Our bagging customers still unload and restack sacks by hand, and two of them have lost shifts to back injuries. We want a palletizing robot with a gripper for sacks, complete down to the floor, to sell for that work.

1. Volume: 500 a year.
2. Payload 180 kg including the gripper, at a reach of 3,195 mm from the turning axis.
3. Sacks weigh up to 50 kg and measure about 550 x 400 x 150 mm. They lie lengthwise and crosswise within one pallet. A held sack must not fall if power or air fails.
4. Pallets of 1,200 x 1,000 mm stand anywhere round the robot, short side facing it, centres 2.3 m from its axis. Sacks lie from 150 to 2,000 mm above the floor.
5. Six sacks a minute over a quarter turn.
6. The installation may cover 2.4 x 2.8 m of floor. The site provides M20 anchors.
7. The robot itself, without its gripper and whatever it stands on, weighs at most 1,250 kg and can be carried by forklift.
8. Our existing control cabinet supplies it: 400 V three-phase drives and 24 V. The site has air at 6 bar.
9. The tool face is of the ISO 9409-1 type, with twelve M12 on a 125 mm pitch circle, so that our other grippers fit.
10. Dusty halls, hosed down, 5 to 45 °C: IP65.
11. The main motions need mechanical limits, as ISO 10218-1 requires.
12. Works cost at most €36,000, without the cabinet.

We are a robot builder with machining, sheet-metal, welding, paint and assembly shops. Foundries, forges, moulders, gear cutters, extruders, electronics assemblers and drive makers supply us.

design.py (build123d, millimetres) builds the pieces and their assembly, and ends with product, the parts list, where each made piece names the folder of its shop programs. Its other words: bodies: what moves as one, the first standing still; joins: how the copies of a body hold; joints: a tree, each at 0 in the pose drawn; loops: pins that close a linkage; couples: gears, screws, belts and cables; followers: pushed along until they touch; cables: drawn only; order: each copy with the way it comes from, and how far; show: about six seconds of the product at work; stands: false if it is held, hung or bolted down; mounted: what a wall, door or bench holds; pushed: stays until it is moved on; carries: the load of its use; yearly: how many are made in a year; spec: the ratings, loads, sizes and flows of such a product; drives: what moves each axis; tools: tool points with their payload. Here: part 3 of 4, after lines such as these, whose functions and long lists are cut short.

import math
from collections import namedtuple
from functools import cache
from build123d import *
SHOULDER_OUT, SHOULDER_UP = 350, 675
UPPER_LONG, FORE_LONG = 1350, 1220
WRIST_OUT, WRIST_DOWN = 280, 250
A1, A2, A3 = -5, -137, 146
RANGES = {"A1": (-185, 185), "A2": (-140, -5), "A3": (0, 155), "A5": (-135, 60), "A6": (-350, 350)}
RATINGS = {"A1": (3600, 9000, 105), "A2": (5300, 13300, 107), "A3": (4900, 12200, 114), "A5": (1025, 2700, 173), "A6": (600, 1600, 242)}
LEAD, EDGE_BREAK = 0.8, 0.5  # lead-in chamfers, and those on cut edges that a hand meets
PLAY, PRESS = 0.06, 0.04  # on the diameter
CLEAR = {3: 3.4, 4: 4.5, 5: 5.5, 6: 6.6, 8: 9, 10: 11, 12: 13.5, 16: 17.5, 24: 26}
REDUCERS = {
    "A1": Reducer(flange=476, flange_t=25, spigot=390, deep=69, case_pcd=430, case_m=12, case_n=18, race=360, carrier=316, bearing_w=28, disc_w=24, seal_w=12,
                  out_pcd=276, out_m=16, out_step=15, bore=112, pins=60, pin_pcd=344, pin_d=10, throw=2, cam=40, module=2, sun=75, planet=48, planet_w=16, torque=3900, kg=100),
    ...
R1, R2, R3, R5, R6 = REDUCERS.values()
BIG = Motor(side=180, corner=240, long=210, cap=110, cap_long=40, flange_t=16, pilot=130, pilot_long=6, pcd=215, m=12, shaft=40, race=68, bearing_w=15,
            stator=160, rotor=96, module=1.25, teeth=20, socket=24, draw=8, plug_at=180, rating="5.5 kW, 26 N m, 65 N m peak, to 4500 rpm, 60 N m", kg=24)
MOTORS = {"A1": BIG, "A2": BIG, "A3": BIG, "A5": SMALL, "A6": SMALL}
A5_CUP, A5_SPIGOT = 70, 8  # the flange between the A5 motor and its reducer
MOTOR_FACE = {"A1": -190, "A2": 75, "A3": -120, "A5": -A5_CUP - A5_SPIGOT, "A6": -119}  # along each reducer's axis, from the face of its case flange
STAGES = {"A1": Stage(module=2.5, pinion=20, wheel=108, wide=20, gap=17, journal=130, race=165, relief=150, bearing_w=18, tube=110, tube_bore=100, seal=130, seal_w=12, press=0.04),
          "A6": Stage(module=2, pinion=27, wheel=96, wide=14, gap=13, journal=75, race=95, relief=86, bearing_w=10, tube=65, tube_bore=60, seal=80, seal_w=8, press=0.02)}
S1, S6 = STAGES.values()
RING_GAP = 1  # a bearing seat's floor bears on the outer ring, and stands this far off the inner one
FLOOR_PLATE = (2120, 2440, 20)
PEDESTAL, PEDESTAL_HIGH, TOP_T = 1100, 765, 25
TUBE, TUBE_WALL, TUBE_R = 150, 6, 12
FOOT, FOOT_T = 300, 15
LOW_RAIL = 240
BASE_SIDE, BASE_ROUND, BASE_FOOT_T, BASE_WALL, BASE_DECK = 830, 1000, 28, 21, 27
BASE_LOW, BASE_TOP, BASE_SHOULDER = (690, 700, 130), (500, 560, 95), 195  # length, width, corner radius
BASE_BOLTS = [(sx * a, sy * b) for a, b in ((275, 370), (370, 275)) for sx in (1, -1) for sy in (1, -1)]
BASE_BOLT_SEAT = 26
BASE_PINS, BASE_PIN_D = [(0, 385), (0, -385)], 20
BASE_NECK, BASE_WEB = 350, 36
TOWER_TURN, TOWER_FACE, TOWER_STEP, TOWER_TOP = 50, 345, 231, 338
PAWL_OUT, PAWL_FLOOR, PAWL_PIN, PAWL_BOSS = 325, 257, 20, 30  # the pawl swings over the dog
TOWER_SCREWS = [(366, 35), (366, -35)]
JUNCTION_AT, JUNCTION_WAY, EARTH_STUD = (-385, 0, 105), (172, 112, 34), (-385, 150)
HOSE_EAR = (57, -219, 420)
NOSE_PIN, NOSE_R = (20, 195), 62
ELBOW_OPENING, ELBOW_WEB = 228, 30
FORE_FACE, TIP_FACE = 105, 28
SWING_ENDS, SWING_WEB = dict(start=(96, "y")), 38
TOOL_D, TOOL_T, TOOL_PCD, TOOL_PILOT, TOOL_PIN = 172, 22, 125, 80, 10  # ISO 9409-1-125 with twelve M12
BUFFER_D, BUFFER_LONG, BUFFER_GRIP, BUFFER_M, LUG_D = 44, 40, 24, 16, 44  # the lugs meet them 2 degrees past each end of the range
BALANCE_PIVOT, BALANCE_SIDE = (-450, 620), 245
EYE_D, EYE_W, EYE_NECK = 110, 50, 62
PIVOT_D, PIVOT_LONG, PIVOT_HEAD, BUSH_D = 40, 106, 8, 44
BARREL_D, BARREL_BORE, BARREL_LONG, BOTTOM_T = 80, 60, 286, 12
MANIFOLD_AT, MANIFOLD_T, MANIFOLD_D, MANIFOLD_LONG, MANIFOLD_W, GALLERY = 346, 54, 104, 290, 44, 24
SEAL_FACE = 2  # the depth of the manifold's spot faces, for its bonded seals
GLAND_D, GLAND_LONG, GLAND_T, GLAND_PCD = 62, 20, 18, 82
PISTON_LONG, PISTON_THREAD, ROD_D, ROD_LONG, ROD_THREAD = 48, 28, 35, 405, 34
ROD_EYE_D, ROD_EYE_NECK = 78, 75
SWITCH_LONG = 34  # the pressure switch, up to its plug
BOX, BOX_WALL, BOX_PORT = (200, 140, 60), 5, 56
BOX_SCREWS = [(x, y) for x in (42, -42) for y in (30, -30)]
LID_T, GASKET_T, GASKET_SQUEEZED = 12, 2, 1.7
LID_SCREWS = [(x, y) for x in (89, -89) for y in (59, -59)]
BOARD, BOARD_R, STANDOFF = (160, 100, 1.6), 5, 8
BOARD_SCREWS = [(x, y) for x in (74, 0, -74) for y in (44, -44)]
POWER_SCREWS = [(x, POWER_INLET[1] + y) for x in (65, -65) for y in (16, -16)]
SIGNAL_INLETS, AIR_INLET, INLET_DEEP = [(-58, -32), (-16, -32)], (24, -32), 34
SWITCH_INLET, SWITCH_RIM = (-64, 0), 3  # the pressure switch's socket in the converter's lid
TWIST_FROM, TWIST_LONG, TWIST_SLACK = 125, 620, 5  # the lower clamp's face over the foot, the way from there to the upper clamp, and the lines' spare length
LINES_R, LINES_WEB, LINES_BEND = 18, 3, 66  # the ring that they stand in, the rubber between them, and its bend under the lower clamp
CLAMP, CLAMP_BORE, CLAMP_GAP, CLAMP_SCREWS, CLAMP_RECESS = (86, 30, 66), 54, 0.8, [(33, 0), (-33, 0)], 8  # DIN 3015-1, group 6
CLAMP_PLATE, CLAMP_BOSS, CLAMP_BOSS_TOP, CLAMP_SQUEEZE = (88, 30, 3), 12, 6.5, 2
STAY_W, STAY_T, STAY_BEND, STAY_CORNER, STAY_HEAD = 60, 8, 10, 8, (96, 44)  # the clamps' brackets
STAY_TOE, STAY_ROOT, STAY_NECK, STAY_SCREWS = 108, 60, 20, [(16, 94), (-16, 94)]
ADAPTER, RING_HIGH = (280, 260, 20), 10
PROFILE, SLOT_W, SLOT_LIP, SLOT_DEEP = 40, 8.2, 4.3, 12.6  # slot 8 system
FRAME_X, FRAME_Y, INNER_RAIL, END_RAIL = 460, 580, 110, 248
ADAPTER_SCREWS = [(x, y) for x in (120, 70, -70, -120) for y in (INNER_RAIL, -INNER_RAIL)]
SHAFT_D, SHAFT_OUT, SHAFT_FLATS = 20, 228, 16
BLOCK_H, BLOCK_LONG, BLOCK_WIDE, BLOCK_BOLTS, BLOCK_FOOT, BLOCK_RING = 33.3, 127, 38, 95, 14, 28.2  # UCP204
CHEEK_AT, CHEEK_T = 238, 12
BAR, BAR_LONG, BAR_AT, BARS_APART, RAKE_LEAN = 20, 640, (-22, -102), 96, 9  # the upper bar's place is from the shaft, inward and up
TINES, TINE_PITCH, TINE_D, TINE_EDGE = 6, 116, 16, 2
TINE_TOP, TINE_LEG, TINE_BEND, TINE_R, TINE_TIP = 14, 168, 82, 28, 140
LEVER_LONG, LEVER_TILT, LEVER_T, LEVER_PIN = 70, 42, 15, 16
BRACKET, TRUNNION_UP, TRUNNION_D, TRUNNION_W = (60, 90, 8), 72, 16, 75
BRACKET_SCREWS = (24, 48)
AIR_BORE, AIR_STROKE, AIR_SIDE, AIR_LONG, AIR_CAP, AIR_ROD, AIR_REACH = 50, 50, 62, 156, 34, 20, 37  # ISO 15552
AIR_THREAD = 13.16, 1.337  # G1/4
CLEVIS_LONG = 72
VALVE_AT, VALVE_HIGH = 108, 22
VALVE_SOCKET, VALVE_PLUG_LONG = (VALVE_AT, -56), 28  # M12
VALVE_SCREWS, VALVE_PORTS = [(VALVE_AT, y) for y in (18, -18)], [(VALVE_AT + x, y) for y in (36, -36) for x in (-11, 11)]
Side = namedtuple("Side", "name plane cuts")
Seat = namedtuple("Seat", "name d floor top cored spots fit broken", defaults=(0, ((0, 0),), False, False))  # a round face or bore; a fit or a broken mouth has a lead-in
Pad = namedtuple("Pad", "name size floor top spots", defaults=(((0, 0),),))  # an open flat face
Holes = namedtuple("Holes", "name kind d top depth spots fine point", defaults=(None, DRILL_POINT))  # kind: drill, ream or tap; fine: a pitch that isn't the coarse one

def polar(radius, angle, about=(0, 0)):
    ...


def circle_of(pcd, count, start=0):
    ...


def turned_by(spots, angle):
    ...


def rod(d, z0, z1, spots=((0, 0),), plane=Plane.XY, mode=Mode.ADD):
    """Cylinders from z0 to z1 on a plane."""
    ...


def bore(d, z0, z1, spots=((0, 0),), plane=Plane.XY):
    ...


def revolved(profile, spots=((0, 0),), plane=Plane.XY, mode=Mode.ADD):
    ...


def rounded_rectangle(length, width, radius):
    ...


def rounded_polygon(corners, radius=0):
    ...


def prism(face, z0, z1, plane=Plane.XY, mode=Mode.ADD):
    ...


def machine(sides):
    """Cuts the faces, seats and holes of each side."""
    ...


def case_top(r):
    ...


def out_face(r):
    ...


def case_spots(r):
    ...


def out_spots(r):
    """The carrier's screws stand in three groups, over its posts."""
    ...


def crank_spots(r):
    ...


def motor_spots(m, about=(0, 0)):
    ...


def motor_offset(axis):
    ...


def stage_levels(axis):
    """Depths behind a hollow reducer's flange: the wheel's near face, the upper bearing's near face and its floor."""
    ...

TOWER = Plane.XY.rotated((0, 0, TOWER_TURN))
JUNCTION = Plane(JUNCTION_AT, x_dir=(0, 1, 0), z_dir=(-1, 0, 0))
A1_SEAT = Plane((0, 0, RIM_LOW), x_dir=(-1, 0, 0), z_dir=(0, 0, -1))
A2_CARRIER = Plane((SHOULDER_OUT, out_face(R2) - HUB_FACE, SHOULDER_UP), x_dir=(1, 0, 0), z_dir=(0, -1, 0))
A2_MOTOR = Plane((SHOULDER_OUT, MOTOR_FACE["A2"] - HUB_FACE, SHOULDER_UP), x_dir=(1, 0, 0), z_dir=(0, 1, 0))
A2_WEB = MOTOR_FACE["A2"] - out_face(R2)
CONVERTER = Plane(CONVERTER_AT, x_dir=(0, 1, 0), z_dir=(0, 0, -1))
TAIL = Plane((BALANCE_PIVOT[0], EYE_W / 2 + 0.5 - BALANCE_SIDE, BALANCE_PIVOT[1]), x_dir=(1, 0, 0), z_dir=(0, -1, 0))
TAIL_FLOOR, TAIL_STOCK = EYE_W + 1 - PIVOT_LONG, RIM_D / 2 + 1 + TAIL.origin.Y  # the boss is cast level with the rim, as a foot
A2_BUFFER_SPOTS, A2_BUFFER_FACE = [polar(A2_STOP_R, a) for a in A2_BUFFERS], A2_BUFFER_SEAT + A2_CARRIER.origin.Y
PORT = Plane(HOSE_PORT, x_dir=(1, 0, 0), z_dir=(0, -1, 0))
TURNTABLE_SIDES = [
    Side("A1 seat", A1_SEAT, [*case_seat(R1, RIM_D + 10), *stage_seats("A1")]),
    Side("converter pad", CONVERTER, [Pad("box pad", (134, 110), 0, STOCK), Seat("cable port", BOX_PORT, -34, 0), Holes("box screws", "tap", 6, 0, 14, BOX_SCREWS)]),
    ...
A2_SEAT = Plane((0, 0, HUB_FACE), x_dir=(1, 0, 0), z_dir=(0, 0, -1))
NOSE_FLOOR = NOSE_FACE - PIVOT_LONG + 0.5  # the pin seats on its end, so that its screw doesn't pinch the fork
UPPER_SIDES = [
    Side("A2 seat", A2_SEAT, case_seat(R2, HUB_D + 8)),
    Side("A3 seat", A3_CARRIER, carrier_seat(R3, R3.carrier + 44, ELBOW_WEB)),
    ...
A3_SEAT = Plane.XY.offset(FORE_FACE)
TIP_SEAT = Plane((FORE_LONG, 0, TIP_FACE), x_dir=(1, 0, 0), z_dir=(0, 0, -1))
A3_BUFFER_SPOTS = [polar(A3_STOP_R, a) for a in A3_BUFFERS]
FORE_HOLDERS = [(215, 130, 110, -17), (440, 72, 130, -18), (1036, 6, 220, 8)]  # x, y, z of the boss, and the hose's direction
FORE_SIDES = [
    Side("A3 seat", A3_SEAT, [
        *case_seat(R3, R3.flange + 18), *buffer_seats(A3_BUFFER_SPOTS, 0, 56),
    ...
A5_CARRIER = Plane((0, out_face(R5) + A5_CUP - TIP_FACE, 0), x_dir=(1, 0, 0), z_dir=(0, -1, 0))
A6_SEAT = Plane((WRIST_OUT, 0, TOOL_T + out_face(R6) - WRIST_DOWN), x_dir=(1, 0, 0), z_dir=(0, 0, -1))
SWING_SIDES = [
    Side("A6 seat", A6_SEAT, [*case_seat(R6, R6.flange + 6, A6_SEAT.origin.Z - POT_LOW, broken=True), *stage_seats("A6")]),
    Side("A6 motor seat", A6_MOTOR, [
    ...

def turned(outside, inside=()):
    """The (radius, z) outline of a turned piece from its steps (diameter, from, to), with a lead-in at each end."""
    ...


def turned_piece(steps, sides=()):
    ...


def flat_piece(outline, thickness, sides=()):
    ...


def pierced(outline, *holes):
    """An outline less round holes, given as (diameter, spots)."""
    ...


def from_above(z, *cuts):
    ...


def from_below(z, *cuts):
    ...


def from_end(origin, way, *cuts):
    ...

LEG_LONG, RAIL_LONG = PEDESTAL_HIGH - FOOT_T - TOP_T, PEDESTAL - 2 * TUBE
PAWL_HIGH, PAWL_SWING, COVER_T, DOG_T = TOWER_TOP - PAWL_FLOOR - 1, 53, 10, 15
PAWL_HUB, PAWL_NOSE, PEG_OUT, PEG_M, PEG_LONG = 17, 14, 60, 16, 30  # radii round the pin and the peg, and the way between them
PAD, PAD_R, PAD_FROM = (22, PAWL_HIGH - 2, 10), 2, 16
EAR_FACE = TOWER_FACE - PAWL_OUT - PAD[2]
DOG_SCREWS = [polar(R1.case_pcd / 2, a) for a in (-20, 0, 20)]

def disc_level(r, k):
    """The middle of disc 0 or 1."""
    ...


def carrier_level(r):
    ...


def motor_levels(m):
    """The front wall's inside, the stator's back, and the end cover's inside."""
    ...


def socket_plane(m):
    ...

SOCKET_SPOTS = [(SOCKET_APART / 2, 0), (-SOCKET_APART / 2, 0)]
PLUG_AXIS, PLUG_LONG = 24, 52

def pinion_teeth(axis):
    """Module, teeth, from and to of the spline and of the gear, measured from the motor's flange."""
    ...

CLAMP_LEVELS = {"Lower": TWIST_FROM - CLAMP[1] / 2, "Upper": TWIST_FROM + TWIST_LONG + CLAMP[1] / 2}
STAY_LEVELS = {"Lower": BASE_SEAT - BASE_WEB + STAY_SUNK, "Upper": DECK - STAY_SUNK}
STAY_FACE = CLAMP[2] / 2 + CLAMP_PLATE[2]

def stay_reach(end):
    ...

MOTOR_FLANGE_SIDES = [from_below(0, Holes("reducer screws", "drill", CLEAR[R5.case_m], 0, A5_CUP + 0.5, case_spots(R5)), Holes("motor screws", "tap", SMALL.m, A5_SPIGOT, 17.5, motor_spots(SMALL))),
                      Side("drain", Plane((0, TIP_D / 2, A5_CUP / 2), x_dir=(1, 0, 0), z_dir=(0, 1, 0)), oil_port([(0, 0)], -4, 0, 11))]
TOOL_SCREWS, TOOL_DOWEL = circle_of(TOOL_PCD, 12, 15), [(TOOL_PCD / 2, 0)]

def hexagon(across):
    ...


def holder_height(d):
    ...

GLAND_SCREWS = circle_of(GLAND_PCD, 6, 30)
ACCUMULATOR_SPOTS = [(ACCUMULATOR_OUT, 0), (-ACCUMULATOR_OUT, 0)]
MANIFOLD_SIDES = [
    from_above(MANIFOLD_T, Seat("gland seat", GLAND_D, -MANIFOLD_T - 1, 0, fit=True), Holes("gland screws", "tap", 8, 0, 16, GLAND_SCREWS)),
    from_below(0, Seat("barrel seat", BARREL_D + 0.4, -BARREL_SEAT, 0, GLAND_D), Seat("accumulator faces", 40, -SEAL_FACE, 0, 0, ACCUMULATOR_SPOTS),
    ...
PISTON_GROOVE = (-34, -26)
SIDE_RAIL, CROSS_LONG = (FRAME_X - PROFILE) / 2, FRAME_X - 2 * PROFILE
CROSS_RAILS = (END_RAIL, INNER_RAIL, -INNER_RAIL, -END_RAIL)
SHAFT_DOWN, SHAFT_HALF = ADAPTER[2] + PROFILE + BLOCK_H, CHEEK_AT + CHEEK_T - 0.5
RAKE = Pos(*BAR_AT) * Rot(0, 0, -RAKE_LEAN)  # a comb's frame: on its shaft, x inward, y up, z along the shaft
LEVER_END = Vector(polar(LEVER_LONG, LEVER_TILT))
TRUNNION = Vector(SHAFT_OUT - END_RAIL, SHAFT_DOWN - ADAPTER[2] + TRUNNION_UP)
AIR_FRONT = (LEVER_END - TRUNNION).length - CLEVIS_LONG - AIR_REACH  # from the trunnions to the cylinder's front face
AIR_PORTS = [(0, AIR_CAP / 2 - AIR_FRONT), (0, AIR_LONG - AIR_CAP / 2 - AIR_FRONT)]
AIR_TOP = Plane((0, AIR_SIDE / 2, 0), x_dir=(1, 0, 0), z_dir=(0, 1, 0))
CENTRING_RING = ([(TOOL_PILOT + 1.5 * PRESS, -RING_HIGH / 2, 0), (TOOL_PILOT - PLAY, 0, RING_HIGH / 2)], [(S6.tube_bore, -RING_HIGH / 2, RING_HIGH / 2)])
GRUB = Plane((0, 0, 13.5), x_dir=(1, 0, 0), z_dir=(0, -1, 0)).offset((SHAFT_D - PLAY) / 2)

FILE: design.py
ADAPTER_SIDES = [from_above(ADAPTER[2], Seat("ring seat", TOOL_PILOT, -RING_HIGH / 2, 0, S6.tube_bore, fit=True),
                            Holes("tool screws", "drill", CLEAR[12], 0, ADAPTER[2] + 1, TOOL_SCREWS),
                            Holes("frame screws", "drill", CLEAR[8], 0, ADAPTER[2] + 1, ADAPTER_SCREWS), Holes("dowel", "ream", TOOL_PIN, 0, 11, TOOL_DOWEL)),
                 from_below(0, Holes("valve screws", "tap", 4, 0, 11, VALVE_SCREWS))]
SIDE_PROFILE_SIDES = [from_end((PROFILE / 2, 0, 0), 1, Holes("frame screws", "drill", CLEAR[8], 0, PROFILE + 1, [(0, z) for z in CROSS_RAILS]))]
CROSS_PROFILE_SIDES = [side(z, Holes("core", "tap", 8, 0, 24, [(0, 0)])) for side, z in ((from_above, CROSS_LONG / 2), (from_below, -CROSS_LONG / 2))]
BRACKET_SIDES = [from_end((0, TRUNNION_UP, 0), -1, Holes("trunnion", "ream", TRUNNION_D, 0, BRACKET[2] + 2, [(0, 0)])),
                 Side("foot", Plane.XZ, [Holes("screws", "drill", CLEAR[8], 0, BRACKET[2] + 1, [(x, 0) for x in BRACKET_SCREWS])])]
SHAFT_ENDS = [side(z, Holes("end screw", "tap", 8, 0, 20, [(0, 0)])) for side, z in ((from_above, SHAFT_HALF), (from_below, -SHAFT_HALF))]
SHAFT_SIDES = [Side("flats", Plane((0, 0, 0), x_dir=(0, 0, 1), z_dir=(way, 0, 0)), [Pad("flats", (24, 40), SHAFT_FLATS / 2, SHAFT_D / 2, [(CHEEK_AT + 12, 0), (-CHEEK_AT - 12, 0)])]) for way in (1, -1)]
SHAFT_PIN = Side("cross pin", Plane.XZ.offset(SHAFT_D / 2), [Holes("cross pin", "ream", 6, 0, SHAFT_D + 2, [(0, 0)])])
LEVER_SIDES = [from_above(LEVER_T, Holes("shaft", "ream", SHAFT_D, 0, LEVER_T + 2, [(0, 0)]), Holes("clevis pin", "ream", LEVER_PIN, 0, LEVER_T + 2, [(LEVER_END.X, LEVER_END.Y)])),
               Side("cross pin", Plane.XZ.offset(21), [Holes("cross pin", "ream", 6, 0, 46, [(0, LEVER_T / 2)])])]
CHEEK_SIDES = [Side("edge", Plane(RAKE * Plane((BAR / 2, 0, CHEEK_T / 2), x_dir=(0, -1, 0), z_dir=(-1, 0, 0)).location), [Holes("bar screws", "tap", 6, 0, 12, [(0, 0), (BARS_APART, 0)])])]
BAR_SIDES = [from_end((BAR / 2, 0, 0), 1, Holes("screws", "drill", CLEAR[6], 0, BAR + 1, [(0, way * (CHEEK_AT + CHEEK_T / 2)) for way in (1, -1)]))]


def adapter_outline():
    return pierced(rounded_rectangle(*ADAPTER[:2], 10), (S6.tube_bore, [(0, 0)]))


def make_adapter():
    return flat_piece(adapter_outline(), ADAPTER[2], ADAPTER_SIDES)


def make_centring_ring():
    return turned_piece(CENTRING_RING)


def profile_corners():
    """A quarter of the section, four times round."""
    h = PROFILE / 2
    slot = [(h, SLOT_W / 2), (h - SLOT_LIP, SLOT_W / 2), (h - SLOT_LIP, 10), (h - 7, 10), (h - SLOT_DEEP, 4.6)]
    quarter = [(h, 2 - h), *[(x, -y) for x, y in slot], *slot[::-1], (h, h - 2)]
    return [p for a in (0, 90, 180, 270) for p in turned_by(quarter, a)]


def frame_profile(long, sides, open_ends=False):
    with BuildPart() as profile:
        prism(pierced(rounded_polygon(profile_corners()), (6.8, [(0, 0)])), -long / 2, long / 2)
        if open_ends:
            chamfer(profile.faces().filter_by(Axis.Z).edges().filter_by(GeomType.LINE), EDGE_BREAK)
        machine(sides)
    return profile.part


def make_side_profile():
    return frame_profile(FRAME_Y, SIDE_PROFILE_SIDES, open_ends=True)


def make_cross_profile():
    return frame_profile(CROSS_LONG, CROSS_PROFILE_SIDES)


def make_trunnion_bracket():
    foot, high, t = BRACKET
    with BuildPart() as bracket:
        prism(rounded_polygon([(0, 0), (foot, 0), (foot, t), (t, t), (t, high), (0, high)]), -PROFILE / 2, PROFILE / 2)
        machine(BRACKET_SIDES)
    return bracket.part


def make_comb_shaft():
    with BuildPart() as shaft:
        rod(SHAFT_D - PLAY, -SHAFT_HALF, SHAFT_HALF)
        machine([*SHAFT_SIDES, *SHAFT_ENDS, SHAFT_PIN])
    return shaft.part


def lever_outline():
    with BuildSketch() as sketch:
        Circle(21)
        with Locations(LEVER_END / 2):
            SlotCenterToCenter(LEVER_LONG, 32, rotation=LEVER_TILT)
    return sketch.face()


def make_lever():
    return flat_piece(lever_outline(), LEVER_T, LEVER_SIDES)


def cheek_outline():
    with BuildSketch() as sketch:
        add(rounded_polygon([(42, 28), (-42, 28), (-66, -40), (-66, -92), (-20, -92), (40, -56)], 24))
        with Locations(RAKE * Pos(10, 8 - BARS_APART / 2)):
            RectangleRounded(40, BARS_APART + 72, 8)
        with Locations(RAKE * Pos(-20, 0), RAKE * Pos(-20, -BARS_APART)):
            Rectangle(BAR + 40, BAR + 0.8, mode=Mode.SUBTRACT)
    return pierced((sketch.face() - shaft_end_outline()).face(), (38, [(-8, -50)]))


def shaft_end_outline():
    with BuildSketch() as sketch:
        Circle(SHAFT_D / 2 + 0.2)
        Rectangle(SHAFT_FLATS + 0.4, 2 * SHAFT_D, mode=Mode.INTERSECT)
    return sketch.face()


def make_comb_cheek():
    return flat_piece(cheek_outline(), CHEEK_T, CHEEK_SIDES)


def make_comb_bar():
    with BuildPart() as bar:
        Box(BAR, BAR, BAR_LONG)
        chamfer(bar.faces().filter_by(Axis.Z).edges(), EDGE_BREAK)
        machine(BAR_SIDES)
    return bar.part


def make_tine():
    with BuildPart() as tine:
        with BuildLine():
            leg = Line((0, 0), (0, -TINE_LEG))
            knee = JernArc(leg @ 1, leg % 1, TINE_R, TINE_BEND)
            Line(knee @ 1, knee @ 1 + (knee % 1) * TINE_TIP)
        with BuildSketch(Plane.XZ):
            Circle(TINE_D / 2)
        sweep()
        chamfer(tine.faces().filter_by(GeomType.PLANE).edges(), TINE_EDGE)
    return tine.part


def make_pillow_block():
    with BuildPart() as housing:
        prism(rounded_rectangle(BLOCK_LONG, BLOCK_WIDE, 11), 0, BLOCK_FOOT)
        prism(rounded_polygon([(-35, 7), (35, 7), (31, BLOCK_H), (-31, BLOCK_H)]), -13, 13, Plane.XZ)
        rod(63, -13, 13, [(0, BLOCK_H)], Plane.XZ)
        rod(6, 0, BLOCK_H + 38)  # grease nipple
        revolved(turned([(44, -14, -8), (BLOCK_RING + 0.1, -8, -4.1), (38.1, -4.1, 4.1), (BLOCK_RING + 0.1, 4.1, 8), (44, 8, 14)]), [(0, BLOCK_H)], Plane.XZ, Mode.SUBTRACT)
        with BuildSketch():
            with GridLocations(BLOCK_BOLTS, 0, 2, 1):
                SlotOverall(18, 13)
        extrude(amount=BLOCK_FOOT, mode=Mode.SUBTRACT)
    return housing.part


def make_pillow_block_ring():
    return turned_piece(([(BLOCK_RING, -12.7, -4), (38, -4, 4), (BLOCK_RING, 4, 18.3)], [(SHAFT_D, -12.7, 18.3)]),
                        [Side("collar", GRUB, [Holes("grub screw", "drill", 5, 5, 6, [(0, 0)])])])


def make_pillow_block_screw():
    with BuildPart() as grub:
        rod(5, 0, 5)
        prism(hexagon(2.5), 3, 5, mode=Mode.SUBTRACT)
    return grub.part

def make_air_cylinder():
    """About its trunnions, which lie along x; the rod looks to +z."""
    front, back = AIR_FRONT, AIR_FRONT - AIR_LONG
    with BuildPart() as cylinder:
        prism(rounded_rectangle(AIR_SIDE - 4, AIR_SIDE - 4, 22), back, front)
        for z in (back, front - AIR_CAP):
            prism(rounded_rectangle(AIR_SIDE, AIR_SIDE, 12), z, z + AIR_CAP)
        prism(rounded_rectangle(TRUNNION_W, 36, 6), -12, 12)
        rod(TRUNNION_D - PLAY, -TRUNNION_W / 2 - 12, TRUNNION_W / 2 + 12, plane=Plane.YZ)
        rod(40, back - 4, front + 27)
        bore(AIR_BORE, back + AIR_CAP, front - AIR_CAP)
        bore(AIR_ROD + 0.1, front - AIR_CAP, front + 27)
        bore(8, back, back + 16, circle_of(64, 4, 45))
        bore(AIR_THREAD[0], -10, 0, AIR_PORTS, AIR_TOP)
    return cylinder.part


def make_air_cylinder_rod():
    back, shoulder = AIR_FRONT - AIR_LONG + AIR_CAP, AIR_FRONT + AIR_REACH
    piston = AIR_FRONT - AIR_CAP - AIR_STROKE
    return turned_piece(([(AIR_BORE - 0.1, back, piston), (AIR_ROD, piston, shoulder), (16, shoulder, shoulder + 32)],))


def make_clevis():
    """ISO 8140 fork with its lock nut; the pin lies along x."""
    with BuildPart() as clevis:
        prism(rounded_rectangle(32, 32, 3), 24 - CLEVIS_LONG, 19)
        rod(26, 8 - CLEVIS_LONG, 24 - CLEVIS_LONG)
        prism(hexagon(24), -CLEVIS_LONG, 8 - CLEVIS_LONG)
        Box(LEVER_T + 1, 40, 64, mode=Mode.SUBTRACT)
        bore(16, -CLEVIS_LONG, -32)
        bore(LEVER_PIN, -20, 20, plane=Plane.YZ)
    return clevis.part


def make_clevis_pin():
    return turned_piece(([(LEVER_PIN - PLAY, -21, -17.4), (12, -17.4, -16.05), (LEVER_PIN - PLAY, -16.05, 16), (21, 16, 20)],))


def make_e_clip():
    with BuildPart() as clip:
        add(make_ring(12, 23, 1.3))
        Box(24, 10.3, 4, align=(Align.MIN, Align.CENTER, Align.CENTER), mode=Mode.SUBTRACT)
    return clip.part


def make_flow_control():
    """Elbow with a throttle screw; the tube leaves along +x."""
    with BuildPart() as elbow:
        revolved(turned([(AIR_THREAD[0], -8, 0), (17, 0, 22), (7, 22, 32)]))
        rod(14, 0, 26, [(0, 13)], Plane.YZ)
        bore(6, -8, 15)
        bore(8, 0, 26, [(0, 13)], Plane.YZ)
    return elbow.part


def make_valve():
    """5/2 valve with a coil at each end and push-in ports: the inlet in the middle, and two outlets for each cylinder."""
    at = Pos(VALVE_AT, 0)
    with BuildPart() as valve:
        prism(at * rounded_rectangle(44, 96, 3), 0, VALVE_HIGH)
        prism(at * rounded_rectangle(28, 164, 4), 1, VALVE_HIGH - 1)
        rod(15, VALVE_HIGH, VALVE_HIGH + 14, [(VALVE_AT, 0), *VALVE_PORTS])
        rod(12, VALVE_HIGH - 1, VALVE_HIGH + 9, [VALVE_SOCKET])
        bore(8, VALVE_HIGH, VALVE_HIGH + 14, VALVE_PORTS)
        bore(10, VALVE_HIGH, VALVE_HIGH + 14, [(VALVE_AT, 0)])
        bore(CLEAR[4], 0, VALVE_HIGH, VALVE_SCREWS)
    return valve.part


def make_valve_plug():
    with BuildPart() as plug:
        revolved(turned([(15, 0, 20), (11, 20, VALVE_PLUG_LONG)]))
        bore(12, 0, 9)
    return plug.part


# ================================================================ Standard fasteners
HEADS = {3: (5.5, 2.5), 4: (7, 3), 5: (8.5, 4), 6: (10, 5), 8: (13, 6), 10: (16, 8), 12: (18, 10), 16: (24, 14)}  # ISO 4762: head, key


def make_screw(d, long):
    head, key = HEADS[d]
    with BuildPart() as screw:
        revolved([(0, -long), (d / 2, -long), (d / 2, 0), (head / 2, 0), (head / 2, 0.9 * d), (head / 2 - 0.1 * d, d), (0, d)])
        prism(hexagon(key), 0.45 * d, d, mode=Mode.SUBTRACT)
    return screw.part


def make_base_bolt():
    with BuildPart() as bolt:
        prism(hexagon(36), 0, 15)
        rod(24, -100, 0)
    return bolt.part


def make_base_nut():
    return flat_piece(pierced(hexagon(36), (24, [(0, 0)])), 21.5)


def make_ring(d, outside, high):
    with BuildPart() as ring:
        rod(outside, 0, high)
        bore(d, 0, high)
    return ring.part


def make_dowel(d, long):
    return turned_piece(([(d, 0, long)],))


def make_lever_pin():
    with BuildPart() as pin:  # ISO 8752, 6.4 across when free
        add(make_ring(3.6, 6 + PLAY, 40))
        Box(4, 0.6, 40, align=(Align.MIN, Align.CENTER, Align.MIN), mode=Mode.SUBTRACT)
    return pin.part


def make_slot_nut():
    """Under the lips of a slot that runs along x; z = 0 is the profile's face."""
    with BuildPart() as nut:
        prism(rounded_polygon([(7, -SLOT_LIP), (3.9, -SLOT_LIP), (3.9, -1), (-3.9, -1), (-3.9, -SLOT_LIP), (-7, -SLOT_LIP), (-7, -9), (-4.6, -11.6), (4.6, -11.6), (7, -9)]), -11, 11, Plane.YZ)
        bore(8, 0, -SLOT_DEEP)
    return nut.part


# ================================================================ The links' frames
BASE = Pos(0, 0, FLOOR_PLATE[2] + PEDESTAL_HIGH)
TURN = BASE * Rot(0, 0, A1)
UPPER = TURN * Pos(SHOULDER_OUT, 0, SHOULDER_UP) * Rot(90, 0, 0) * Rot(0, 0, -A2)
FORE = UPPER * Pos(UPPER_LONG, 0, 0) * Rot(0, 0, -A3)
WRIST = FORE * Pos(FORE_LONG, 0, 0) * Rot(0, 0, A2 + A3) * Rot(-90, 0, 0)
TOOL = WRIST * Pos(WRIST_OUT, 0, -WRIST_DOWN)
FLOOR, FLIP = Location(), Rot(180, 0, 0)


def point(frame, *xyz):
    return [round(v, 4) for v in (frame * Pos(*(xyz or (0, 0, 0)))).position]


def heading(frame, *xyz):
    return [round(v, 7) for v in ((frame * Pos(*(xyz or (0, 0, 1)))).position - frame.position).normalized()]


def up(z):
    return Pos(0, 0, z)


def spin(angle):
    return Rot(0, 0, angle)


# Each axis: the link that it stands on, the link that it moves, its direction, and the body and frame of its reducer's case and carrier
Joint = namedtuple("Joint", "on moves axis case_on case carrier_on carrier")
ACROSS, DOWNWARD = heading(TURN, 0, 1, 0), [0, 0, -1]
JOINTS = {
    "A1": Joint("ground", "turntable", [0, 0, 1], "turntable", TURN * A1_SEAT.location, "ground", BASE * A1_SEAT.location),
    "A2": Joint("turntable", "upper arm", ACROSS, "upper arm", UPPER * A2_SEAT.location, "turntable", TURN * A2_MOTOR.location * up(-MOTOR_FACE["A2"])),
    "A3": Joint("upper arm", "forearm", ACROSS, "forearm", FORE * A3_SEAT.location, "upper arm", UPPER * Pos(UPPER_LONG, 0, FORE_FACE)),
    "A5": Joint("forearm", "wrist", ACROSS, "forearm", FORE * TIP_SEAT.location * up(A5_CUP), "wrist", WRIST * A5_CARRIER.location * FLIP * up(-out_face(R5))),
    "A6": Joint("wrist", "gripper", DOWNWARD, "wrist", WRIST * A6_SEAT.location, "gripper", WRIST * A6_SEAT.location)}
POSE = {"A1": A1, "A2": A2, "A3": A3, "A5": -A2 - A3, "A6": 0}
MOTOR_TURN = {"A1": 90, "A2": 90, "A3": 0, "A5": 90, "A6": 90}  # where the sockets look
PLUG_TURN = {"A1": 180, "A2": 0, "A3": -140, "A5": 0, "A6": 180}

# ================================================================ Putting it together
PLACES, BODIES, JOINS, HINGES, COUPLES, LOOPS, DRIVES, PLUGS = {}, {"ground": []}, [], [], [], [], [], {}
SCREW_LENGTHS = (6, 8, 10, 12, 16, 20, 25, 30, 35, 40, 45, 50, 55, 60, 65, 70, 80, 90, 100, 110, 120, 200)


def fit(piece, on, *places):
    """Sets copies of a piece on a body, and gives their names."""
    known = PLACES.setdefault(piece, [])
    names = [f"{piece}-{len(known) + k + 1}" for k in range(len(places))]
    known += places
    BODIES.setdefault(on, []).extend(names)
    return names


def spread(frame, spots):
    return [frame * Pos(x, y) for x, y in spots]


def put(names, frame=FLOOR, travel=60, **more):
    """A step of the order: the copies come down the frame's z."""
    return {"put": names, "from": heading(frame), "travel": travel, **more}


def place(piece, on, frame, travel=60, spots=((0, 0),), way=None, join=None):
    names = fit(piece, on, *spread(frame, spots))
    if join:
        JOINS.extend([name, *join] for name in names)
    return put(names, way or frame, travel)


def by_way(step, onward):
    """A step whose copies come round a corner."""
    return {"put": step["put"], "path": [[step["travel"] * v for v in step["from"]], onward]}


def group(name, steps, frame, travel):
    return [{"group": name, "steps": steps}, put(["@" + name], frame, travel)]


def screws(d, reach, on, frame, spots=((0, 0),)):
    """The longest stock screws within reach, grade 12.9, set with threadlocker; their heads bear on the frame's plane."""
    long = max(k for k in SCREW_LENGTHS if k <= reach)
    return place(f"Screw M{d}x{long}", on, frame, long + 5, spots)


def hinge(name, on, moves, frame, **more):
    HINGES.append({"name": name, "type": "hinge", "on": on, "moves": moves, "at": point(frame), "axis": heading(frame), **more})


def gearing(axis):
    """The case's angle on the carrier, and how it changes with the axis."""
    j = JOINTS[axis]
    x, y, _ = heading(j.carrier.inverse() * j.case, 1, 0, 0)
    return round(math.degrees(math.atan2(y, x))), round(Vector(j.axis).dot(Vector(heading(j.case)))) * (1 if j.case_on == j.moves else -1)


def sun_angle(axis):
    r = REDUCERS[axis]
    return (180 - gearing(axis)[0] * r.pins * r.planet) / r.sun


def reducer_steps(axis):
    """The reducer goes into its seat and is screwed fast. Its cranks and discs follow the axis."""
    r, j, (angle, sign) = REDUCERS[axis], JOINTS[axis], gearing(axis)
    parts = fit(f"{axis} reducer case", j.case_on, j.case) + fit(f"{axis} reducer carrier", j.carrier_on, j.carrier)
    parts += fit(f"{axis} main bearing", j.case_on, j.case * up(-r.deep), j.case * up(carrier_level(r)))
    parts += fit(f"{axis} output seal", j.case_on, j.case * up(case_top(r)) * FLIP) + fit(f"{axis} case O-ring", j.case_on, j.case * up(-8))
    parts += fit(f"{axis} face O-ring", j.carrier_on, j.carrier * up(out_face(r) - 0.9))
    HINGES.append({"name": axis, "type": "hinge", "on": j.on, "moves": j.moves, "at": point(j.case), "axis": j.axis, "range": [v - POSE[axis] for v in RANGES[axis]]})
    for flange in (j.carrier * up(r.bearing_w - r.deep) * FLIP, j.carrier * up(carrier_level(r))):
        parts += fit(f"{axis} crank bearing", j.carrier_on, *spread(flange, crank_spots(r)))
    cranks = [j.carrier * Pos(x, y) * spin(angle * r.pins) for x, y in crank_spots(r)]
    for k, crank in enumerate(cranks):
        name = f"{axis} crank {k + 1}"
        parts += fit(f"{axis} crankshaft", name, crank)
        hinge(name, j.carrier_on, name, crank)
        COUPLES.append({"follows": name, "drive": f"{axis} disc 1", "ratio": -1, "between": [parts[-1], f"{axis} cycloid disc-1"], "unit": True})
    for k, way in enumerate((1, -1)):
        name = f"{axis} disc {k + 1}"
        disc = j.carrier * Pos(*polar(way * r.throw, angle * r.pins + 90), disc_level(r, k)) * Rot(180 * k, 0, 0)
        parts += fit(f"{axis} needle bearing", name, *spread(disc, crank_spots(r))) + fit(f"{axis} cycloid disc", name, disc)
        hinge(name, f"{axis} crank 1", name, cranks[0] * Pos(0, way * r.throw, disc_level(r, k)))
        COUPLES.append({"follows": name, "drive": axis, "ratio": -sign * r.pins, "between": [parts[-1], parts[0]], "unit": True})
    if axis in STAGES:
        parts += fit(f"{axis} input bearing", j.carrier_on, j.carrier * up(-r.deep))
    spots = [p for p in case_spots(r) if axis != "A1" or min(math.dist(p, q) for q in turned_by(DOG_SCREWS, -TOWER_TURN)) > 1]
    grip = r.flange_t + A5_CUP * (axis == "A5")
    return [put(parts, j.case, r.deep + 60), screws(r.case_m, grip + 2 * r.case_m + 1, j.case_on, j.case * up(r.flange_t), spots)]


def carrier_screws(axis, grip):
    r, j = REDUCERS[axis], JOINTS[axis]
    return screws(r.out_m, grip + 2 * r.out_m - 3, j.carrier_on, j.carrier * up(out_face(r) + grip), out_spots(r))


def stage_steps(axis, housing):
    r, s, j, floor, name = REDUCERS[axis], STAGES[axis], JOINTS[axis], stage_levels(axis)[2], f"{axis} centre gear"
    hinge(name, j.case_on, name, j.case * up(-floor))
    COUPLES.append({"follows": name, "drive": f"{axis} crank 1", "ratio": -r.planet / r.sun - 1 / r.pins, "between": [f"{name}-1", f"{axis} crankshaft-1"]})
    return [place(f"{axis} tube seal", j.case_on, j.case * up(-floor - RING_GAP - s.seal_w), 200, join=(housing, "press")),
            place(f"{axis} gear bearing", j.case_on, j.case * up(-floor), 200, join=(housing, "press")),
            place(name, name, j.carrier * spin(sun_angle(axis)), 200)]


def motor_steps(axis):
    """The pinion is splined into the motor, and both go in together."""
    r, m, j, s, rotor = REDUCERS[axis], MOTORS[axis], JOINTS[axis], STAGES.get(axis), f"{axis} rotor"
    size, on_carrier = "Large" if m is BIG else "Small", MOTOR_FACE[axis] > 0
    on, face = (j.carrier_on, up(MOTOR_FACE[axis]) * FLIP) if on_carrier else (j.case_on, Pos(motor_offset(axis), 0, MOTOR_FACE[axis]))
    frame = (j.carrier if on_carrier else j.case) * face * spin(MOTOR_TURN[axis])
    if s:
        shaft = j.case * face * spin(180 - (180 + s.wheel * (sun_angle(axis) - gearing(axis)[0])) / s.pinion)
        mesh = {"drive": f"{axis} centre gear", "ratio": -s.wheel / s.pinion, "between": [f"{axis} pinion-1", f"{axis} centre gear-1"]}
    else:
        shaft = j.carrier * spin(sun_angle(axis)) * face
        mesh = {"drive": f"{axis} crank 1", "ratio": -r.planet / r.sun - (not on_carrier) / r.pins, "between": [f"{axis} pinion-1", f"{axis} crankshaft-1"]}
    front, _, cover = motor_levels(m)
    parts = [fit(f"{size} motor {part}", on, frame)[0] for part in ("stator", "housing", "brake", "resolver", "cover")]
    parts += fit(f"{size} motor bearing", on, frame * up(front), frame * up(cover - m.bearing_w)) + fit(f"{size} motor seal", on, frame * up(-3))
    parts += fit(f"{size} motor O-ring", on, frame * up(2.35)) + fit(f"{size} motor rotor", rotor, shaft)
    hinge(rotor, on, rotor, frame * (FLIP if on_carrier else FLOOR))
    COUPLES.append({"follows": rotor, **mesh})
    DRIVES.append({"joint": axis, "by": [parts[0], parts[-1]], **dict(zip(("rated", "peak", "speed"), RATINGS[axis])), "brake": True})
    (_, _, start, _), (_, _, _, end) = pinion_teeth(axis)
    bench = [{"put": parts}, place(f"{axis} pinion", rotor, shaft), screws(m.draw, end - start + 2.5 * m.draw, rotor, shaft * up(end))]
    PLUGS[axis] = [p * spin(PLUG_TURN[axis]) for p in spread(frame * socket_plane(m).location, SOCKET_SPOTS)]
    return [*group(f"{axis} motor", bench, frame * FLIP, 420), screws(m.m, m.flange_t + 1.5 * m.m + 3, on, frame * FLIP * up(m.flange_t), motor_spots(m))]


def plug_steps(axis, on):
    """Each plug comes along the motor from its back, then onto its socket."""
    return [by_way(place(piece, on, frame, 14), [210 * v for v in heading(frame * spin(-PLUG_TURN[axis]), 0, 1, 0)])
            for piece, frame in zip(("Signal plug", "Power plug"), PLUGS[axis][::-1])]


def port_steps(on, link, sides):
    """Oil plugs and zeroing cartridges, wherever a casting is tapped for them."""
    pieces = {"oil plug": "Oil plug", "cartridge": "Zeroing cartridge"}
    return [place(pieces[cut.name], on, link * plane.location * up(cut.top), 30, cut.spots) for _, plane, cuts in sides for cut in cuts if cut.name in pieces]


def buffer_steps(on, frame, spots):
    return [place("Buffer", on, frame, 30, spots), screws(BUFFER_M, 50, on, frame * up(BUFFER_GRIP), spots)]


def holder_steps(piece, on, frame):
    return [place(piece, on, frame, 20), by_way({**screws(8, 20, on, frame * up(5)), "travel": 88}, [-400 * v for v in ACROSS])]


def clamp_steps(end, on, link, travel):
    """A clamp is closed on the harness at its mark, then its bracket is screwed down. The plate is MIG-welded along its long edges."""
    foot = link * up(STAY_LEVELS[end]) * (FLIP if end == "Lower" else FLOOR)
    face = foot * Pos(0, STAY_FACE, stay_reach(end)) * Rot(90, 0, 0)
    back = face * up(CLAMP_PLATE[2] + CLAMP[2])
    bench = [place(f"{end} clamp bracket", on, foot), place("Cable clamp plate", on, face, join=(f"{end} clamp bracket-1", "weld")),
             place("Cable clamp half", on, face * up(CLAMP_PLATE[2])), place("Cable clamp insert", on, link * up(CLAMP_LEVELS[end]), way=face),
             place("Cable clamp half", on, back * FLIP, way=face), screws(6, 60, on, back * up(-CLAMP_RECESS), CLAMP_SCREWS)]
    JOINS.extend([*bench[3]["put"], *half["put"], "clamp"] for half in (bench[2], bench[4]))
    return [*group(f"{end.lower()} clamp", bench, foot, travel), screws(8, 20, on, foot * up(STAY_T), STAY_SCREWS)]


def lid_steps(name, on, rim, bench):
    lid = rim * up(GASKET_SQUEEZED)
    return [place("Gasket", on, rim * up((GASKET_SQUEEZED - GASKET_T) / 2)), *group(name, bench(on, lid), rim, 60), screws(5, 25, on, lid * up(LID_T), LID_SCREWS)]


def connector_plate_steps(on, lid):
    face = lid * up(LID_T)
    return [place("Connector plate", on, lid), place("Motor connector", on, face), screws(4, 12, on, face * up(4), POWER_SCREWS),
            place("Signal socket", on, face, spots=SIGNAL_INLETS), place("Air inlet", on, face, spots=[AIR_INLET])]


def converter_steps(on, lid):
    inside = lid * FLIP
    return [place("Converter lid", on, lid), place("Standoff", on, inside, 20, BOARD_SCREWS), place("Converter board", on, inside * up(STANDOFF)),
            screws(3, 6, on, inside * up(STANDOFF + BOARD[2]), BOARD_SCREWS), place("Switch socket", on, lid * up(LID_T), spots=[SWITCH_INLET])]


def pedestal_steps():
    """MIG fillet welds throughout."""
    reach, floor = (PEDESTAL - TUBE) / 2, FLOOR_PLATE[2]
    corners = turned_by(circle_of(2 * math.sqrt(2) * reach, 4), 45)
    steps = [place("Floor plate", "ground", FLOOR), place("Foot plate", "ground", up(floor), 60, corners, join=("Floor plate-1", "weld")), place("Leg", "ground", up(floor + FOOT_T), 60, corners)]
    JOINS.extend([f"Leg-{k}", other, "weld"] for k in (1, 2, 3, 4) for other in (f"Foot plate-{k}", "Top plate-1"))
    for z in (LOW_RAIL, PEDESTAL_HIGH - TOP_T - TUBE / 2):
        for k in range(4):
            side = spin(90 * k) * Pos(-RAIL_LONG / 2, reach, floor + z)
            steps.append(place("Rail", "ground", side * Rot(0, 90, 0), 200, way=side * Rot(-90, 0, 0)))
            JOINS.extend([*steps[-1]["put"], f"Leg-{leg % 4 + 1}", "weld"] for leg in (k, k + 1))
    JOINS.extend([*step["put"], "Top plate-1", "weld"] for step in steps[-4:])
    return [*steps, place("Top plate", "ground", BASE * up(-TOP_T)),
            *[place(piece, "ground", BASE, 40, [spot], join=("Top plate-1", "press")) for piece, spot in zip(("Locating pin", "Sword pin"), BASE_PINS)]]


HOSE_START = TURN * Pos(*HOSE_EAR) * spin(-32)
FORE_CLAMPS = [FORE * Pos(x, y, z) * spin(angle) for x, y, z, angle in FORE_HOLDERS]


def base_steps():
    tower, box, dog = BASE * TOWER.location, TURN * CONVERTER.location, JOINTS["A1"].case * spin(-TOWER_TURN) * up(R1.flange_t)
    pawl, lean = tower * Pos(PAWL_OUT, 0, PAWL_FLOOR), math.degrees(math.atan2((BASE_LOW[0] - BASE_TOP[0]) / 2, BASE_SHOULDER - BASE_FOOT_T))
    earth = BASE * Pos(*EARTH_STUD, BASE_BOLT_SEAT)
    hinge("A1 pawl", "ground", "A1 pawl", pawl, range=[-PAWL_SWING, PAWL_SWING])
    ears = [pawl * spin(way * PAWL_SWING) * Plane((EAR_FACE, way * (PAD_FROM + PAD[0] / 2), PAWL_HIGH / 2), x_dir=(0, 1, 0), z_dir=(1, 0, 0)).location for way in (1, -1)]
    swinging = [place("Stop pawl", "A1 pawl", pawl), screws(PEG_M, PEG_LONG, "A1 pawl", pawl * FLIP, [(-PEG_OUT, 0)]),
                *[place("Pawl pad", "A1 pawl", ear, 20, join=("Stop pawl-1", "glue")) for ear in ears]]
    turntable = [place("Turntable", "turntable", TURN), *stage_steps("A1", "Turntable-1"), *reducer_steps("A1"),
                 place("Stop dog", "turntable", dog), screws(R1.case_m, R1.flange_t + DOG_T + 25, "turntable", dog * up(DOG_T), DOG_SCREWS),
                 place("Box", "turntable", box), screws(6, 16, "turntable", box * up(BOX_WALL), BOX_SCREWS),
                 place("Box grommet", "turntable", box, 80, join=("Box-1", "press")), place("Port grommet", "turntable", TURN * PORT.location, join=("Turntable-1", "press")),
                 *lid_steps("converter", "turntable", box * up(BOX[2]), converter_steps), *port_steps("turntable", TURN, TURNTABLE_SIDES),
                 *buffer_steps("turntable", TURN * A2_CARRIER.location * up(A2_BUFFER_FACE), A2_BUFFER_SPOTS)]
    base = [place("Base", "ground", BASE), place("A1 cable tube", "ground", JOINTS["A1"].carrier, way=BASE, join=("Base-1", "press")),
            place("Rating plate", "ground", BASE * Pos(BASE_LOW[0] / 2, 105, BASE_FOOT_T) * spin(90) * Rot(90 - lean, 0, 0) * Pos(0, 90), join=("Base-1", "glue")),
            place("Pawl pin", "ground", pawl), *group("pawl", swinging, pawl, 125),
            place("Tower cover", "ground", tower * up(TOWER_TOP), 20), screws(10, 25, "ground", tower * up(TOWER_TOP + COVER_T), TOWER_SCREWS),
            *group("turntable", turntable, BASE, 320), carrier_screws("A1", BASE_WEB), *motor_steps("A1"), *plug_steps("A1", "turntable"),
            *clamp_steps("Upper", "turntable", TURN, 460), *clamp_steps("Lower", "ground", BASE, 200)]
    return [*group("base", base, BASE, 100), by_way(place("Base bolt", "ground", BASE * up(-TOP_T) * FLIP, 260, BASE_BOLTS), [0, -PEDESTAL, 0]),
            place("Base washer", "ground", BASE * up(BASE_BOLT_SEAT), 55, BASE_BOLTS), place("Base nut", "ground", BASE * up(BASE_BOLT_SEAT + 4), 55, BASE_BOLTS),
            place("Thick washer", "ground", earth), screws(8, 16, "ground", earth * up(4)),
            *lid_steps("connector plate", "ground", BASE * JUNCTION.location, connector_plate_steps)]


def arm_steps():
    upper = [place("Upper arm", "upper arm", UPPER), *reducer_steps("A2"), *port_steps("upper arm", UPPER, UPPER_SIDES)]
    steps = [*group("upper arm", upper, UPPER, 300), carrier_screws("A2", A2_WEB - 17), *motor_steps("A2"), *plug_steps("A2", "turntable")]
    fore = [place("Forearm", "forearm", FORE), *reducer_steps("A3"), *motor_steps("A3"), *plug_steps("A3", "forearm"), *port_steps("forearm", FORE, FORE_SIDES),
            *buffer_steps("forearm", FORE * A3_SEAT.location, A3_BUFFER_SPOTS)]
    for piece, frame in zip(("Hose holder", "Branch holder", "Branch holder"), FORE_CLAMPS):
        fore += holder_steps(piece, "forearm", frame)
    tip = FORE * TIP_SEAT.location
    return [*steps, *group("forearm", fore, FORE * FLIP, 300), carrier_screws("A3", ELBOW_WEB),
            place("Motor flange", "forearm", tip), *reducer_steps("A5"), *port_steps("forearm", tip, MOTOR_FLANGE_SIDES), *motor_steps("A5"), *plug_steps("A5", "forearm")]


def wrist_steps():
    flange = [place("Tool flange", "gripper", TOOL), place("A6 cable tube", "gripper", JOINTS["A6"].carrier, way=TOOL, join=("Tool flange-1", "press"))]
    wrist = [place("Swing frame", "wrist", WRIST), *stage_steps("A6", "Swing frame-1"), *reducer_steps("A6"), *group("tool flange", flange, TOOL * FLIP, 220),
             carrier_screws("A6", TOOL_T - 9), *motor_steps("A6"), *plug_steps("A6", "wrist"), *port_steps("wrist", WRIST, SWING_SIDES)]
    washers = place("Wrist washer", "wrist", JOINTS["A5"].carrier * up(out_face(R5) + SWING_WEB), 30, out_spots(R5))  # they spread the heads' load on the aluminium
    return [*group("wrist", wrist, JOINTS["A5"].case, 200), washers, carrier_screws("A5", SWING_WEB + 2)]


TAIL_POINT = Vector(point(TURN, BALANCE_PIVOT[0], -BALANCE_SIDE, BALANCE_PIVOT[1]))
NOSE_POINT = Vector(point(UPPER, *NOSE_PIN, BALANCE_SIDE))
BALANCE = Plane(TAIL_POINT, x_dir=(NOSE_POINT - TAIL_POINT).cross(Vector(ACROSS)), z_dir=NOSE_POINT - TAIL_POINT).location
# Where the two plugs of the pressure switch's cable sit
SWITCH_END = BALANCE * up(MANIFOLD_AT) * MANIFOLD_SIDES[-1].plane.location * up(SWITCH_LONG - SEAL_FACE)
INLET_END = TURN * CONVERTER.location * Pos(*SWITCH_INLET, BOX[2] + GASKET_SQUEEZED + LID_T + SWITCH_RIM)


def balance_steps():
    span, on, moving = (NOSE_POINT - TAIL_POINT).length, "balance cylinder", "balance rod"
    shoulder, head = span - ROD_EYE_NECK - ROD_LONG, BALANCE * up(MANIFOLD_AT)
    rod_at, gland = BALANCE * up(shoulder), head * up(MANIFOLD_T)
    tail, nose = (BALANCE * Plane((0, -EYE_W / 2, z), x_dir=(0, 0, way), z_dir=(0, 1, 0)).location for z, way in ((0, 1), (span, -1)))
    hinge("balance pivot", "turntable", on, tail)
    hinge("balance stroke", on, moving, BALANCE, type="slide", range=[EYE_NECK + BOTTOM_T + PISTON_LONG - shoulder, MANIFOLD_AT + MANIFOLD_T - GLAND_LONG - shoulder])
    LOOPS.append({"between": [moving, "upper arm"], "at": list(NOSE_POINT), "axis": ACROSS})
    piston = [place("Piston rod", moving, rod_at), place("Piston", moving, rod_at, way=rod_at * FLIP), {"put": fit("Piston seal", moving, rod_at * up(PISTON_GROOVE[0])), "in_place": "opened"}]
    JOINS.append(["Piston seal-1", "Piston-1", "press"])  # it is stretched onto its groove
    seals = [place("Gland", on, gland), {"put": fit("Gland O-ring", on, gland * up(-10)), "in_place": "opened"},
             place("Rod seal", on, gland * up(8 - GLAND_LONG) * FLIP, join=("Gland-1", "press"))]
    unit = [place("Barrel", on, BALANCE * up(EYE_NECK + BOTTOM_T)), place("Manifold", on, head, join=("Barrel-1", "weld")),
            place("Cylinder bottom", on, BALANCE * up(EYE_NECK), way=BALANCE * FLIP, join=("Barrel-1", "weld")),
            place("Cylinder eye", on, tail, way=BALANCE * FLIP, join=("Cylinder bottom-1", "weld")), place("Pivot bush", on, tail, join=("Cylinder eye-1", "press")),
            *group("piston", piston, BALANCE, 320), *group("gland", seals, BALANCE, 280), screws(8, GLAND_T + 13, on, gland * up(GLAND_T), GLAND_SCREWS),
            place("Rod eye", moving, nose, way=BALANCE), place("Pivot bush", moving, nose, join=("Rod eye-1", "press")),
            place("Accumulator", on, head * FLIP * up(-SEAL_FACE), 30, ACCUMULATOR_SPOTS),
            *[place(piece, on, head * side.plane.location * up(-SEAL_FACE), 30) for piece, side in zip(("Oil plug", "Oil plug", "Pressure gauge", "Pressure switch"), MANIFOLD_SIDES[2:])]]
    pins = (("turntable", TURN * TAIL.location * up(TAIL_FLOOR + PIVOT_LONG)), ("upper arm", UPPER * Pos(*NOSE_PIN, NOSE_FLOOR + PIVOT_LONG)))
    return [{"group": "counterbalance", "steps": unit}, put(["@counterbalance"], UPPER, 300, turn={"at": list(TAIL_POINT), "axis": ACROSS, "angle": 10}),
            *[step for body_, frame in pins for step in (place("Pivot pin", body_, frame, 170), screws(12, 120, body_, frame * up(-5)))],
            *holder_steps("Hose holder", "turntable", HOSE_START),
            place("Switch plug", "balance cylinder", SWITCH_END, 20), place("Switch plug", "turntable", INLET_END, 20)]


COMBS = {name: TOOL * spin(angle) * Plane((0, -SHAFT_OUT, -SHAFT_DOWN), x_dir=(0, 1, 0), z_dir=(1, 0, 0)).location for name, angle in (("near", 0), ("far", 180))}
CYLINDERS = {name: comb * Plane(TRUNNION, x_dir=(0, 0, -1), z_dir=LEVER_END - TRUNNION).location for name, comb in COMBS.items()}
ELBOWS = {name: [p * spin(angle) for p in spread(CYLINDERS[name] * AIR_TOP.location, AIR_PORTS)] for name, angle in (("near", 180), ("far", 0))}
UNDER_ADAPTER = TOOL * up(-ADAPTER[2]) * FLIP

def comb_steps(side):
    """One comb with its cylinder: the slot nuts that go into the frame first, and the steps that follow."""
    comb, cylinder, on, barrel, moving = COMBS[side], CYLINDERS[side], f"{side} comb", f"{side} cylinder", f"{side} rod"
    ends, rake = (FLOOR, Rot(0, 180, 0)), comb * RAKE
    pin = cylinder * up((LEVER_END - TRUNNION).length)
    hinge(on, "gripper", on, comb)
    hinge(barrel, "gripper", barrel, comb * Pos(TRUNNION))
    hinge(f"{side} grip", barrel, moving, cylinder, type="slide", range=[0, AIR_STROKE])
    LOOPS.append({"between": [moving, on], "at": point(pin), "axis": heading(comb)})
    feet = [comb * end * Pos(0, BLOCK_H, SIDE_RAIL) * Rot(90, 0, 0) for end in ends]
    bolts = [(BLOCK_BOLTS / 2, 0), (-BLOCK_BOLTS / 2, 0)]
    brackets = [comb * Pos(TRUNNION) * end * Pos(0, -TRUNNION_UP, TRUNNION_W / 2 + 0.5) * Rot(0, -90, 0) for end in ends]
    seats, holes = [bracket * Rot(-90, 0, 0) for bracket in brackets], [(x, 0) for x in BRACKET_SCREWS]
    shaft = [place("Comb shaft", on, comb), place("Lever", on, comb * up(-LEVER_T / 2), 300)]
    shaft.append(place("Lever pin", on, comb * Rot(90, 0, 0) * up(-20), join=(*shaft[1]["put"], "press")))
    for end, foot in zip(ends, feet):
        ring = comb * end * up(SIDE_RAIL)
        shaft.append(put(fit("Pillow block", "gripper", foot) + fit("Pillow block ring", on, ring) + fit("Pillow block screw", on, ring * GRUB.location), ring, 80))
    steps = group(f"{side} shaft", shaft, feet[0], 120)
    for foot in feet:
        steps += [place("Thick washer", "gripper", foot * up(BLOCK_FOOT), 60, bolts), screws(8, 30, "gripper", foot * up(BLOCK_FOOT + 4), bolts)]
    unit = fit("Air cylinder", barrel, cylinder) + fit("Air cylinder rod", moving, cylinder)
    DRIVES.append({"joint": f"{side} grip", "by": unit, "rated": 990, "peak": 1180, "speed": 100})
    bench = [{"put": unit}, place("Clevis", moving, pin), put(fit("Flow control", barrel, *ELBOWS[side]), ELBOWS[side][0], 30),
             *[place("Trunnion bracket", "gripper", bracket, 30, way=bracket * Rot(0, 90, 0)) for bracket in brackets]]
    steps += [*group(barrel, bench, TOOL, 200), *[screws(8, 20, "gripper", seat * up(BRACKET[2]), holes) for seat in seats],
              place("Clevis pin", moving, pin * Rot(0, 90, 0), 50)]
    steps.append(place("E-clip", moving, pin * Rot(0, 90, 0) * up(-17.38), 30, way=pin, join=(*steps[-1]["put"], "snap")))
    for end, z in zip(ends, (CHEEK_AT, -CHEEK_AT - CHEEK_T)):
        face = comb * end * up(CHEEK_AT + CHEEK_T)
        steps += [place("Comb cheek", on, comb * up(z), way=face), place("Thick washer", on, face), screws(8, 20, on, face * up(4))]
    outward = rake * Rot(0, -90, 0)
    bars = place("Comb bar", on, rake, spots=[(0, 0), (0, -BARS_APART)], way=outward)
    tines = fit("Tine", on, *[rake * Pos(-(BAR + TINE_D) / 2, TINE_TOP, (k - (TINES - 1) / 2) * TINE_PITCH) for k in range(TINES)])
    JOINS.extend([tine, bar, "weld"] for tine in tines for bar in bars["put"])  # TIG
    steps += [*group(f"{side} rake", [bars, put(tines, outward)], outward, 260),
              screws(6, 30, on, outward * up(BAR / 2), [(way * (CHEEK_AT + CHEEK_T / 2), y) for way in (1, -1) for y in (0, -BARS_APART)])]
    return [p for foot in feet for p in spread(foot, bolts)], [p for seat in seats for p in spread(seat, holes)], steps


def gripper_steps():
    level, along, across = TOOL * up(-ADAPTER[2] - PROFILE / 2), TOOL * Rot(0, 90, 0), TOOL * Rot(90, 0, 0)
    (low_a, high_a, near), (low_b, high_b, far) = comb_steps("near"), comb_steps("far")
    steps = [place("Adapter", "gripper", TOOL * up(-ADAPTER[2])), place("Centring ring", "gripper", TOOL, join=("Adapter-1", "press")),
             place("Tool dowel", "gripper", TOOL * up(-10.5), 30, TOOL_DOWEL, join=("Adapter-1", "press")),
             put(fit("Cross profile", "gripper", *[level * Pos(0, y) * Rot(0, 90, 0) for y in CROSS_RAILS]), UNDER_ADAPTER),
             put(fit("Slot nut", "gripper", *spread(TOOL * up(-ADAPTER[2]), ADAPTER_SCREWS), *high_a, *high_b), along, CROSS_LONG),
             screws(8, 30, "gripper", TOOL, ADAPTER_SCREWS)]
    for angle in (0, 180):
        side = level * spin(angle) * Pos(SIDE_RAIL, 0)
        face, spots = side * Rot(0, 90, 0) * up(PROFILE / 2), [(0, y) for y in CROSS_RAILS]
        steps += [place("Side profile", "gripper", side * Rot(90, 0, 0), way=face), place("Thick washer", "gripper", face, 20, spots), screws(8, 65, "gripper", face * up(4), spots)]
    steps += [put(fit("Slot nut", "gripper", *low_a, *low_b), across, FRAME_Y), place("Valve", "gripper", UNDER_ADAPTER),
              screws(4, 30, "gripper", UNDER_ADAPTER * up(VALVE_HIGH), VALVE_SCREWS),
              place("Valve plug", "gripper", UNDER_ADAPTER * up(VALVE_HIGH), 20, [VALVE_SOCKET]), *near, *far]
    return [{"group": "gripper", "steps": steps}, by_way(put(["@gripper"], UNDER_ADAPTER, 12), [700 * v for v in heading(TOOL, 1, 0, 0)]),
            {**screws(12, 40, "gripper", UNDER_ADAPTER, TOOL_SCREWS), "travel": 600}]


ORDER = [*pedestal_steps(), *base_steps(), *arm_steps(), *wrist_steps(), *balance_steps(), *gripper_steps()]


# ================================================================ Cables and hoses
FRAMES = {"ground": BASE, "turntable": TURN, "upper arm": UPPER, "forearm": FORE, "wrist": WRIST, "gripper": TOOL}


def via(on, *spots):
    """Places on a cable's way, in a link's frame."""
    return [(on, Vector(point(FRAMES[on], *spot)), None) for spot in spots]


def held(on, frame, spot, way):
    """A place where a plug, bore or holder gives the cable its direction."""
    return [(on, Vector(point(frame, *spot)), Vector(heading(frame, *way)))]


def directed(way):
    """Each free place takes the direction of the arc through it and its neighbours."""
    out = []
    for k, (on, at, direction) in enumerate(way):
        before, after = at - way[max(k - 1, 0)][1], way[min(k + 1, len(way) - 1)][1] - at
        out.append((on, at, direction or (before * (after.length ** 2 or 1) + after * (before.length ** 2 or 1)).normalized()))
    return out


def lane(hose, off, angle):
    """The way of one cable inside a hose."""
    out, side = [], Vector(0, 0, 1)
    for on, at, direction in directed(hose):
        side = (side - direction * side.dot(direction)).normalized()
        x, y = polar(off, angle)
        out.append((on, at + side * x + direction.cross(side) * y, direction))
    return out


def cable(d, *ways, finish="black rubber"):
    return {"d": d, "finish": finish, "through": [[on, [round(v, 2) for v in at], [round(v, 4) for v in direction]] for on, at, direction in directed(sum(ways, []))]}


def plug(axis, k):
    """Into the power plug, 0, or the signal plug, 1."""
    return held("turntable" if axis == "A2" else JOINTS[axis].case_on, PLUGS[axis][k], (0, PLUG_LONG, PLUG_AXIS), (0, -1, 0))


def clamp(on, frame, d, x=0):
    return held(on, frame, (x, 0, holder_height(d)), (1, 0, 0))


def arc(on, centre, start, way, angle):
    """Places on a bend about centre, in a link's frame; it leaves start along way."""
    centre, out = Vector(centre), Vector(start) - Vector(centre)
    ahead, turns = Vector(way) * out.length, [polar(1, a) for a in range(0, angle + 1, 30)]
    return [spot for c, s in turns for spot in held(on, FRAMES[on], centre + out * c + ahead * s, ahead * c - out * s)]


def u_turn(start, end, z, way):
    """From one upright run on the turntable to the next: over the top, 1, or underneath, -1."""
    return arc("turntable", (Vector(*start, z) + Vector(*end, z)) / 2, (*start, z), (0, 0, way), 180)


def twisting(x, y):
    """From clamp to clamp. All lines bow the same way round the axis by their slack, which the twist takes up."""
    flare = 10  # they bend out over this length each side of a clamp's face
    lean = math.sqrt(6 * TWIST_SLACK / TWIST_LONG)
    u, v, top = -y * lean / LINES_R, x * lean / LINES_R, TWIST_FROM + TWIST_LONG
    return (held("ground", BASE, (x, y, TWIST_FROM - flare), (0, 0, 1)) + held("ground", BASE, (x + u * flare, y + v * flare, TWIST_FROM + flare), (u, v, 1))
            + held("turntable", TURN, (x + u * flare, y + v * flare, top - flare), (-u, -v, 1)) + held("turntable", TURN, (x, y, top + flare), (0, 0, 1)))
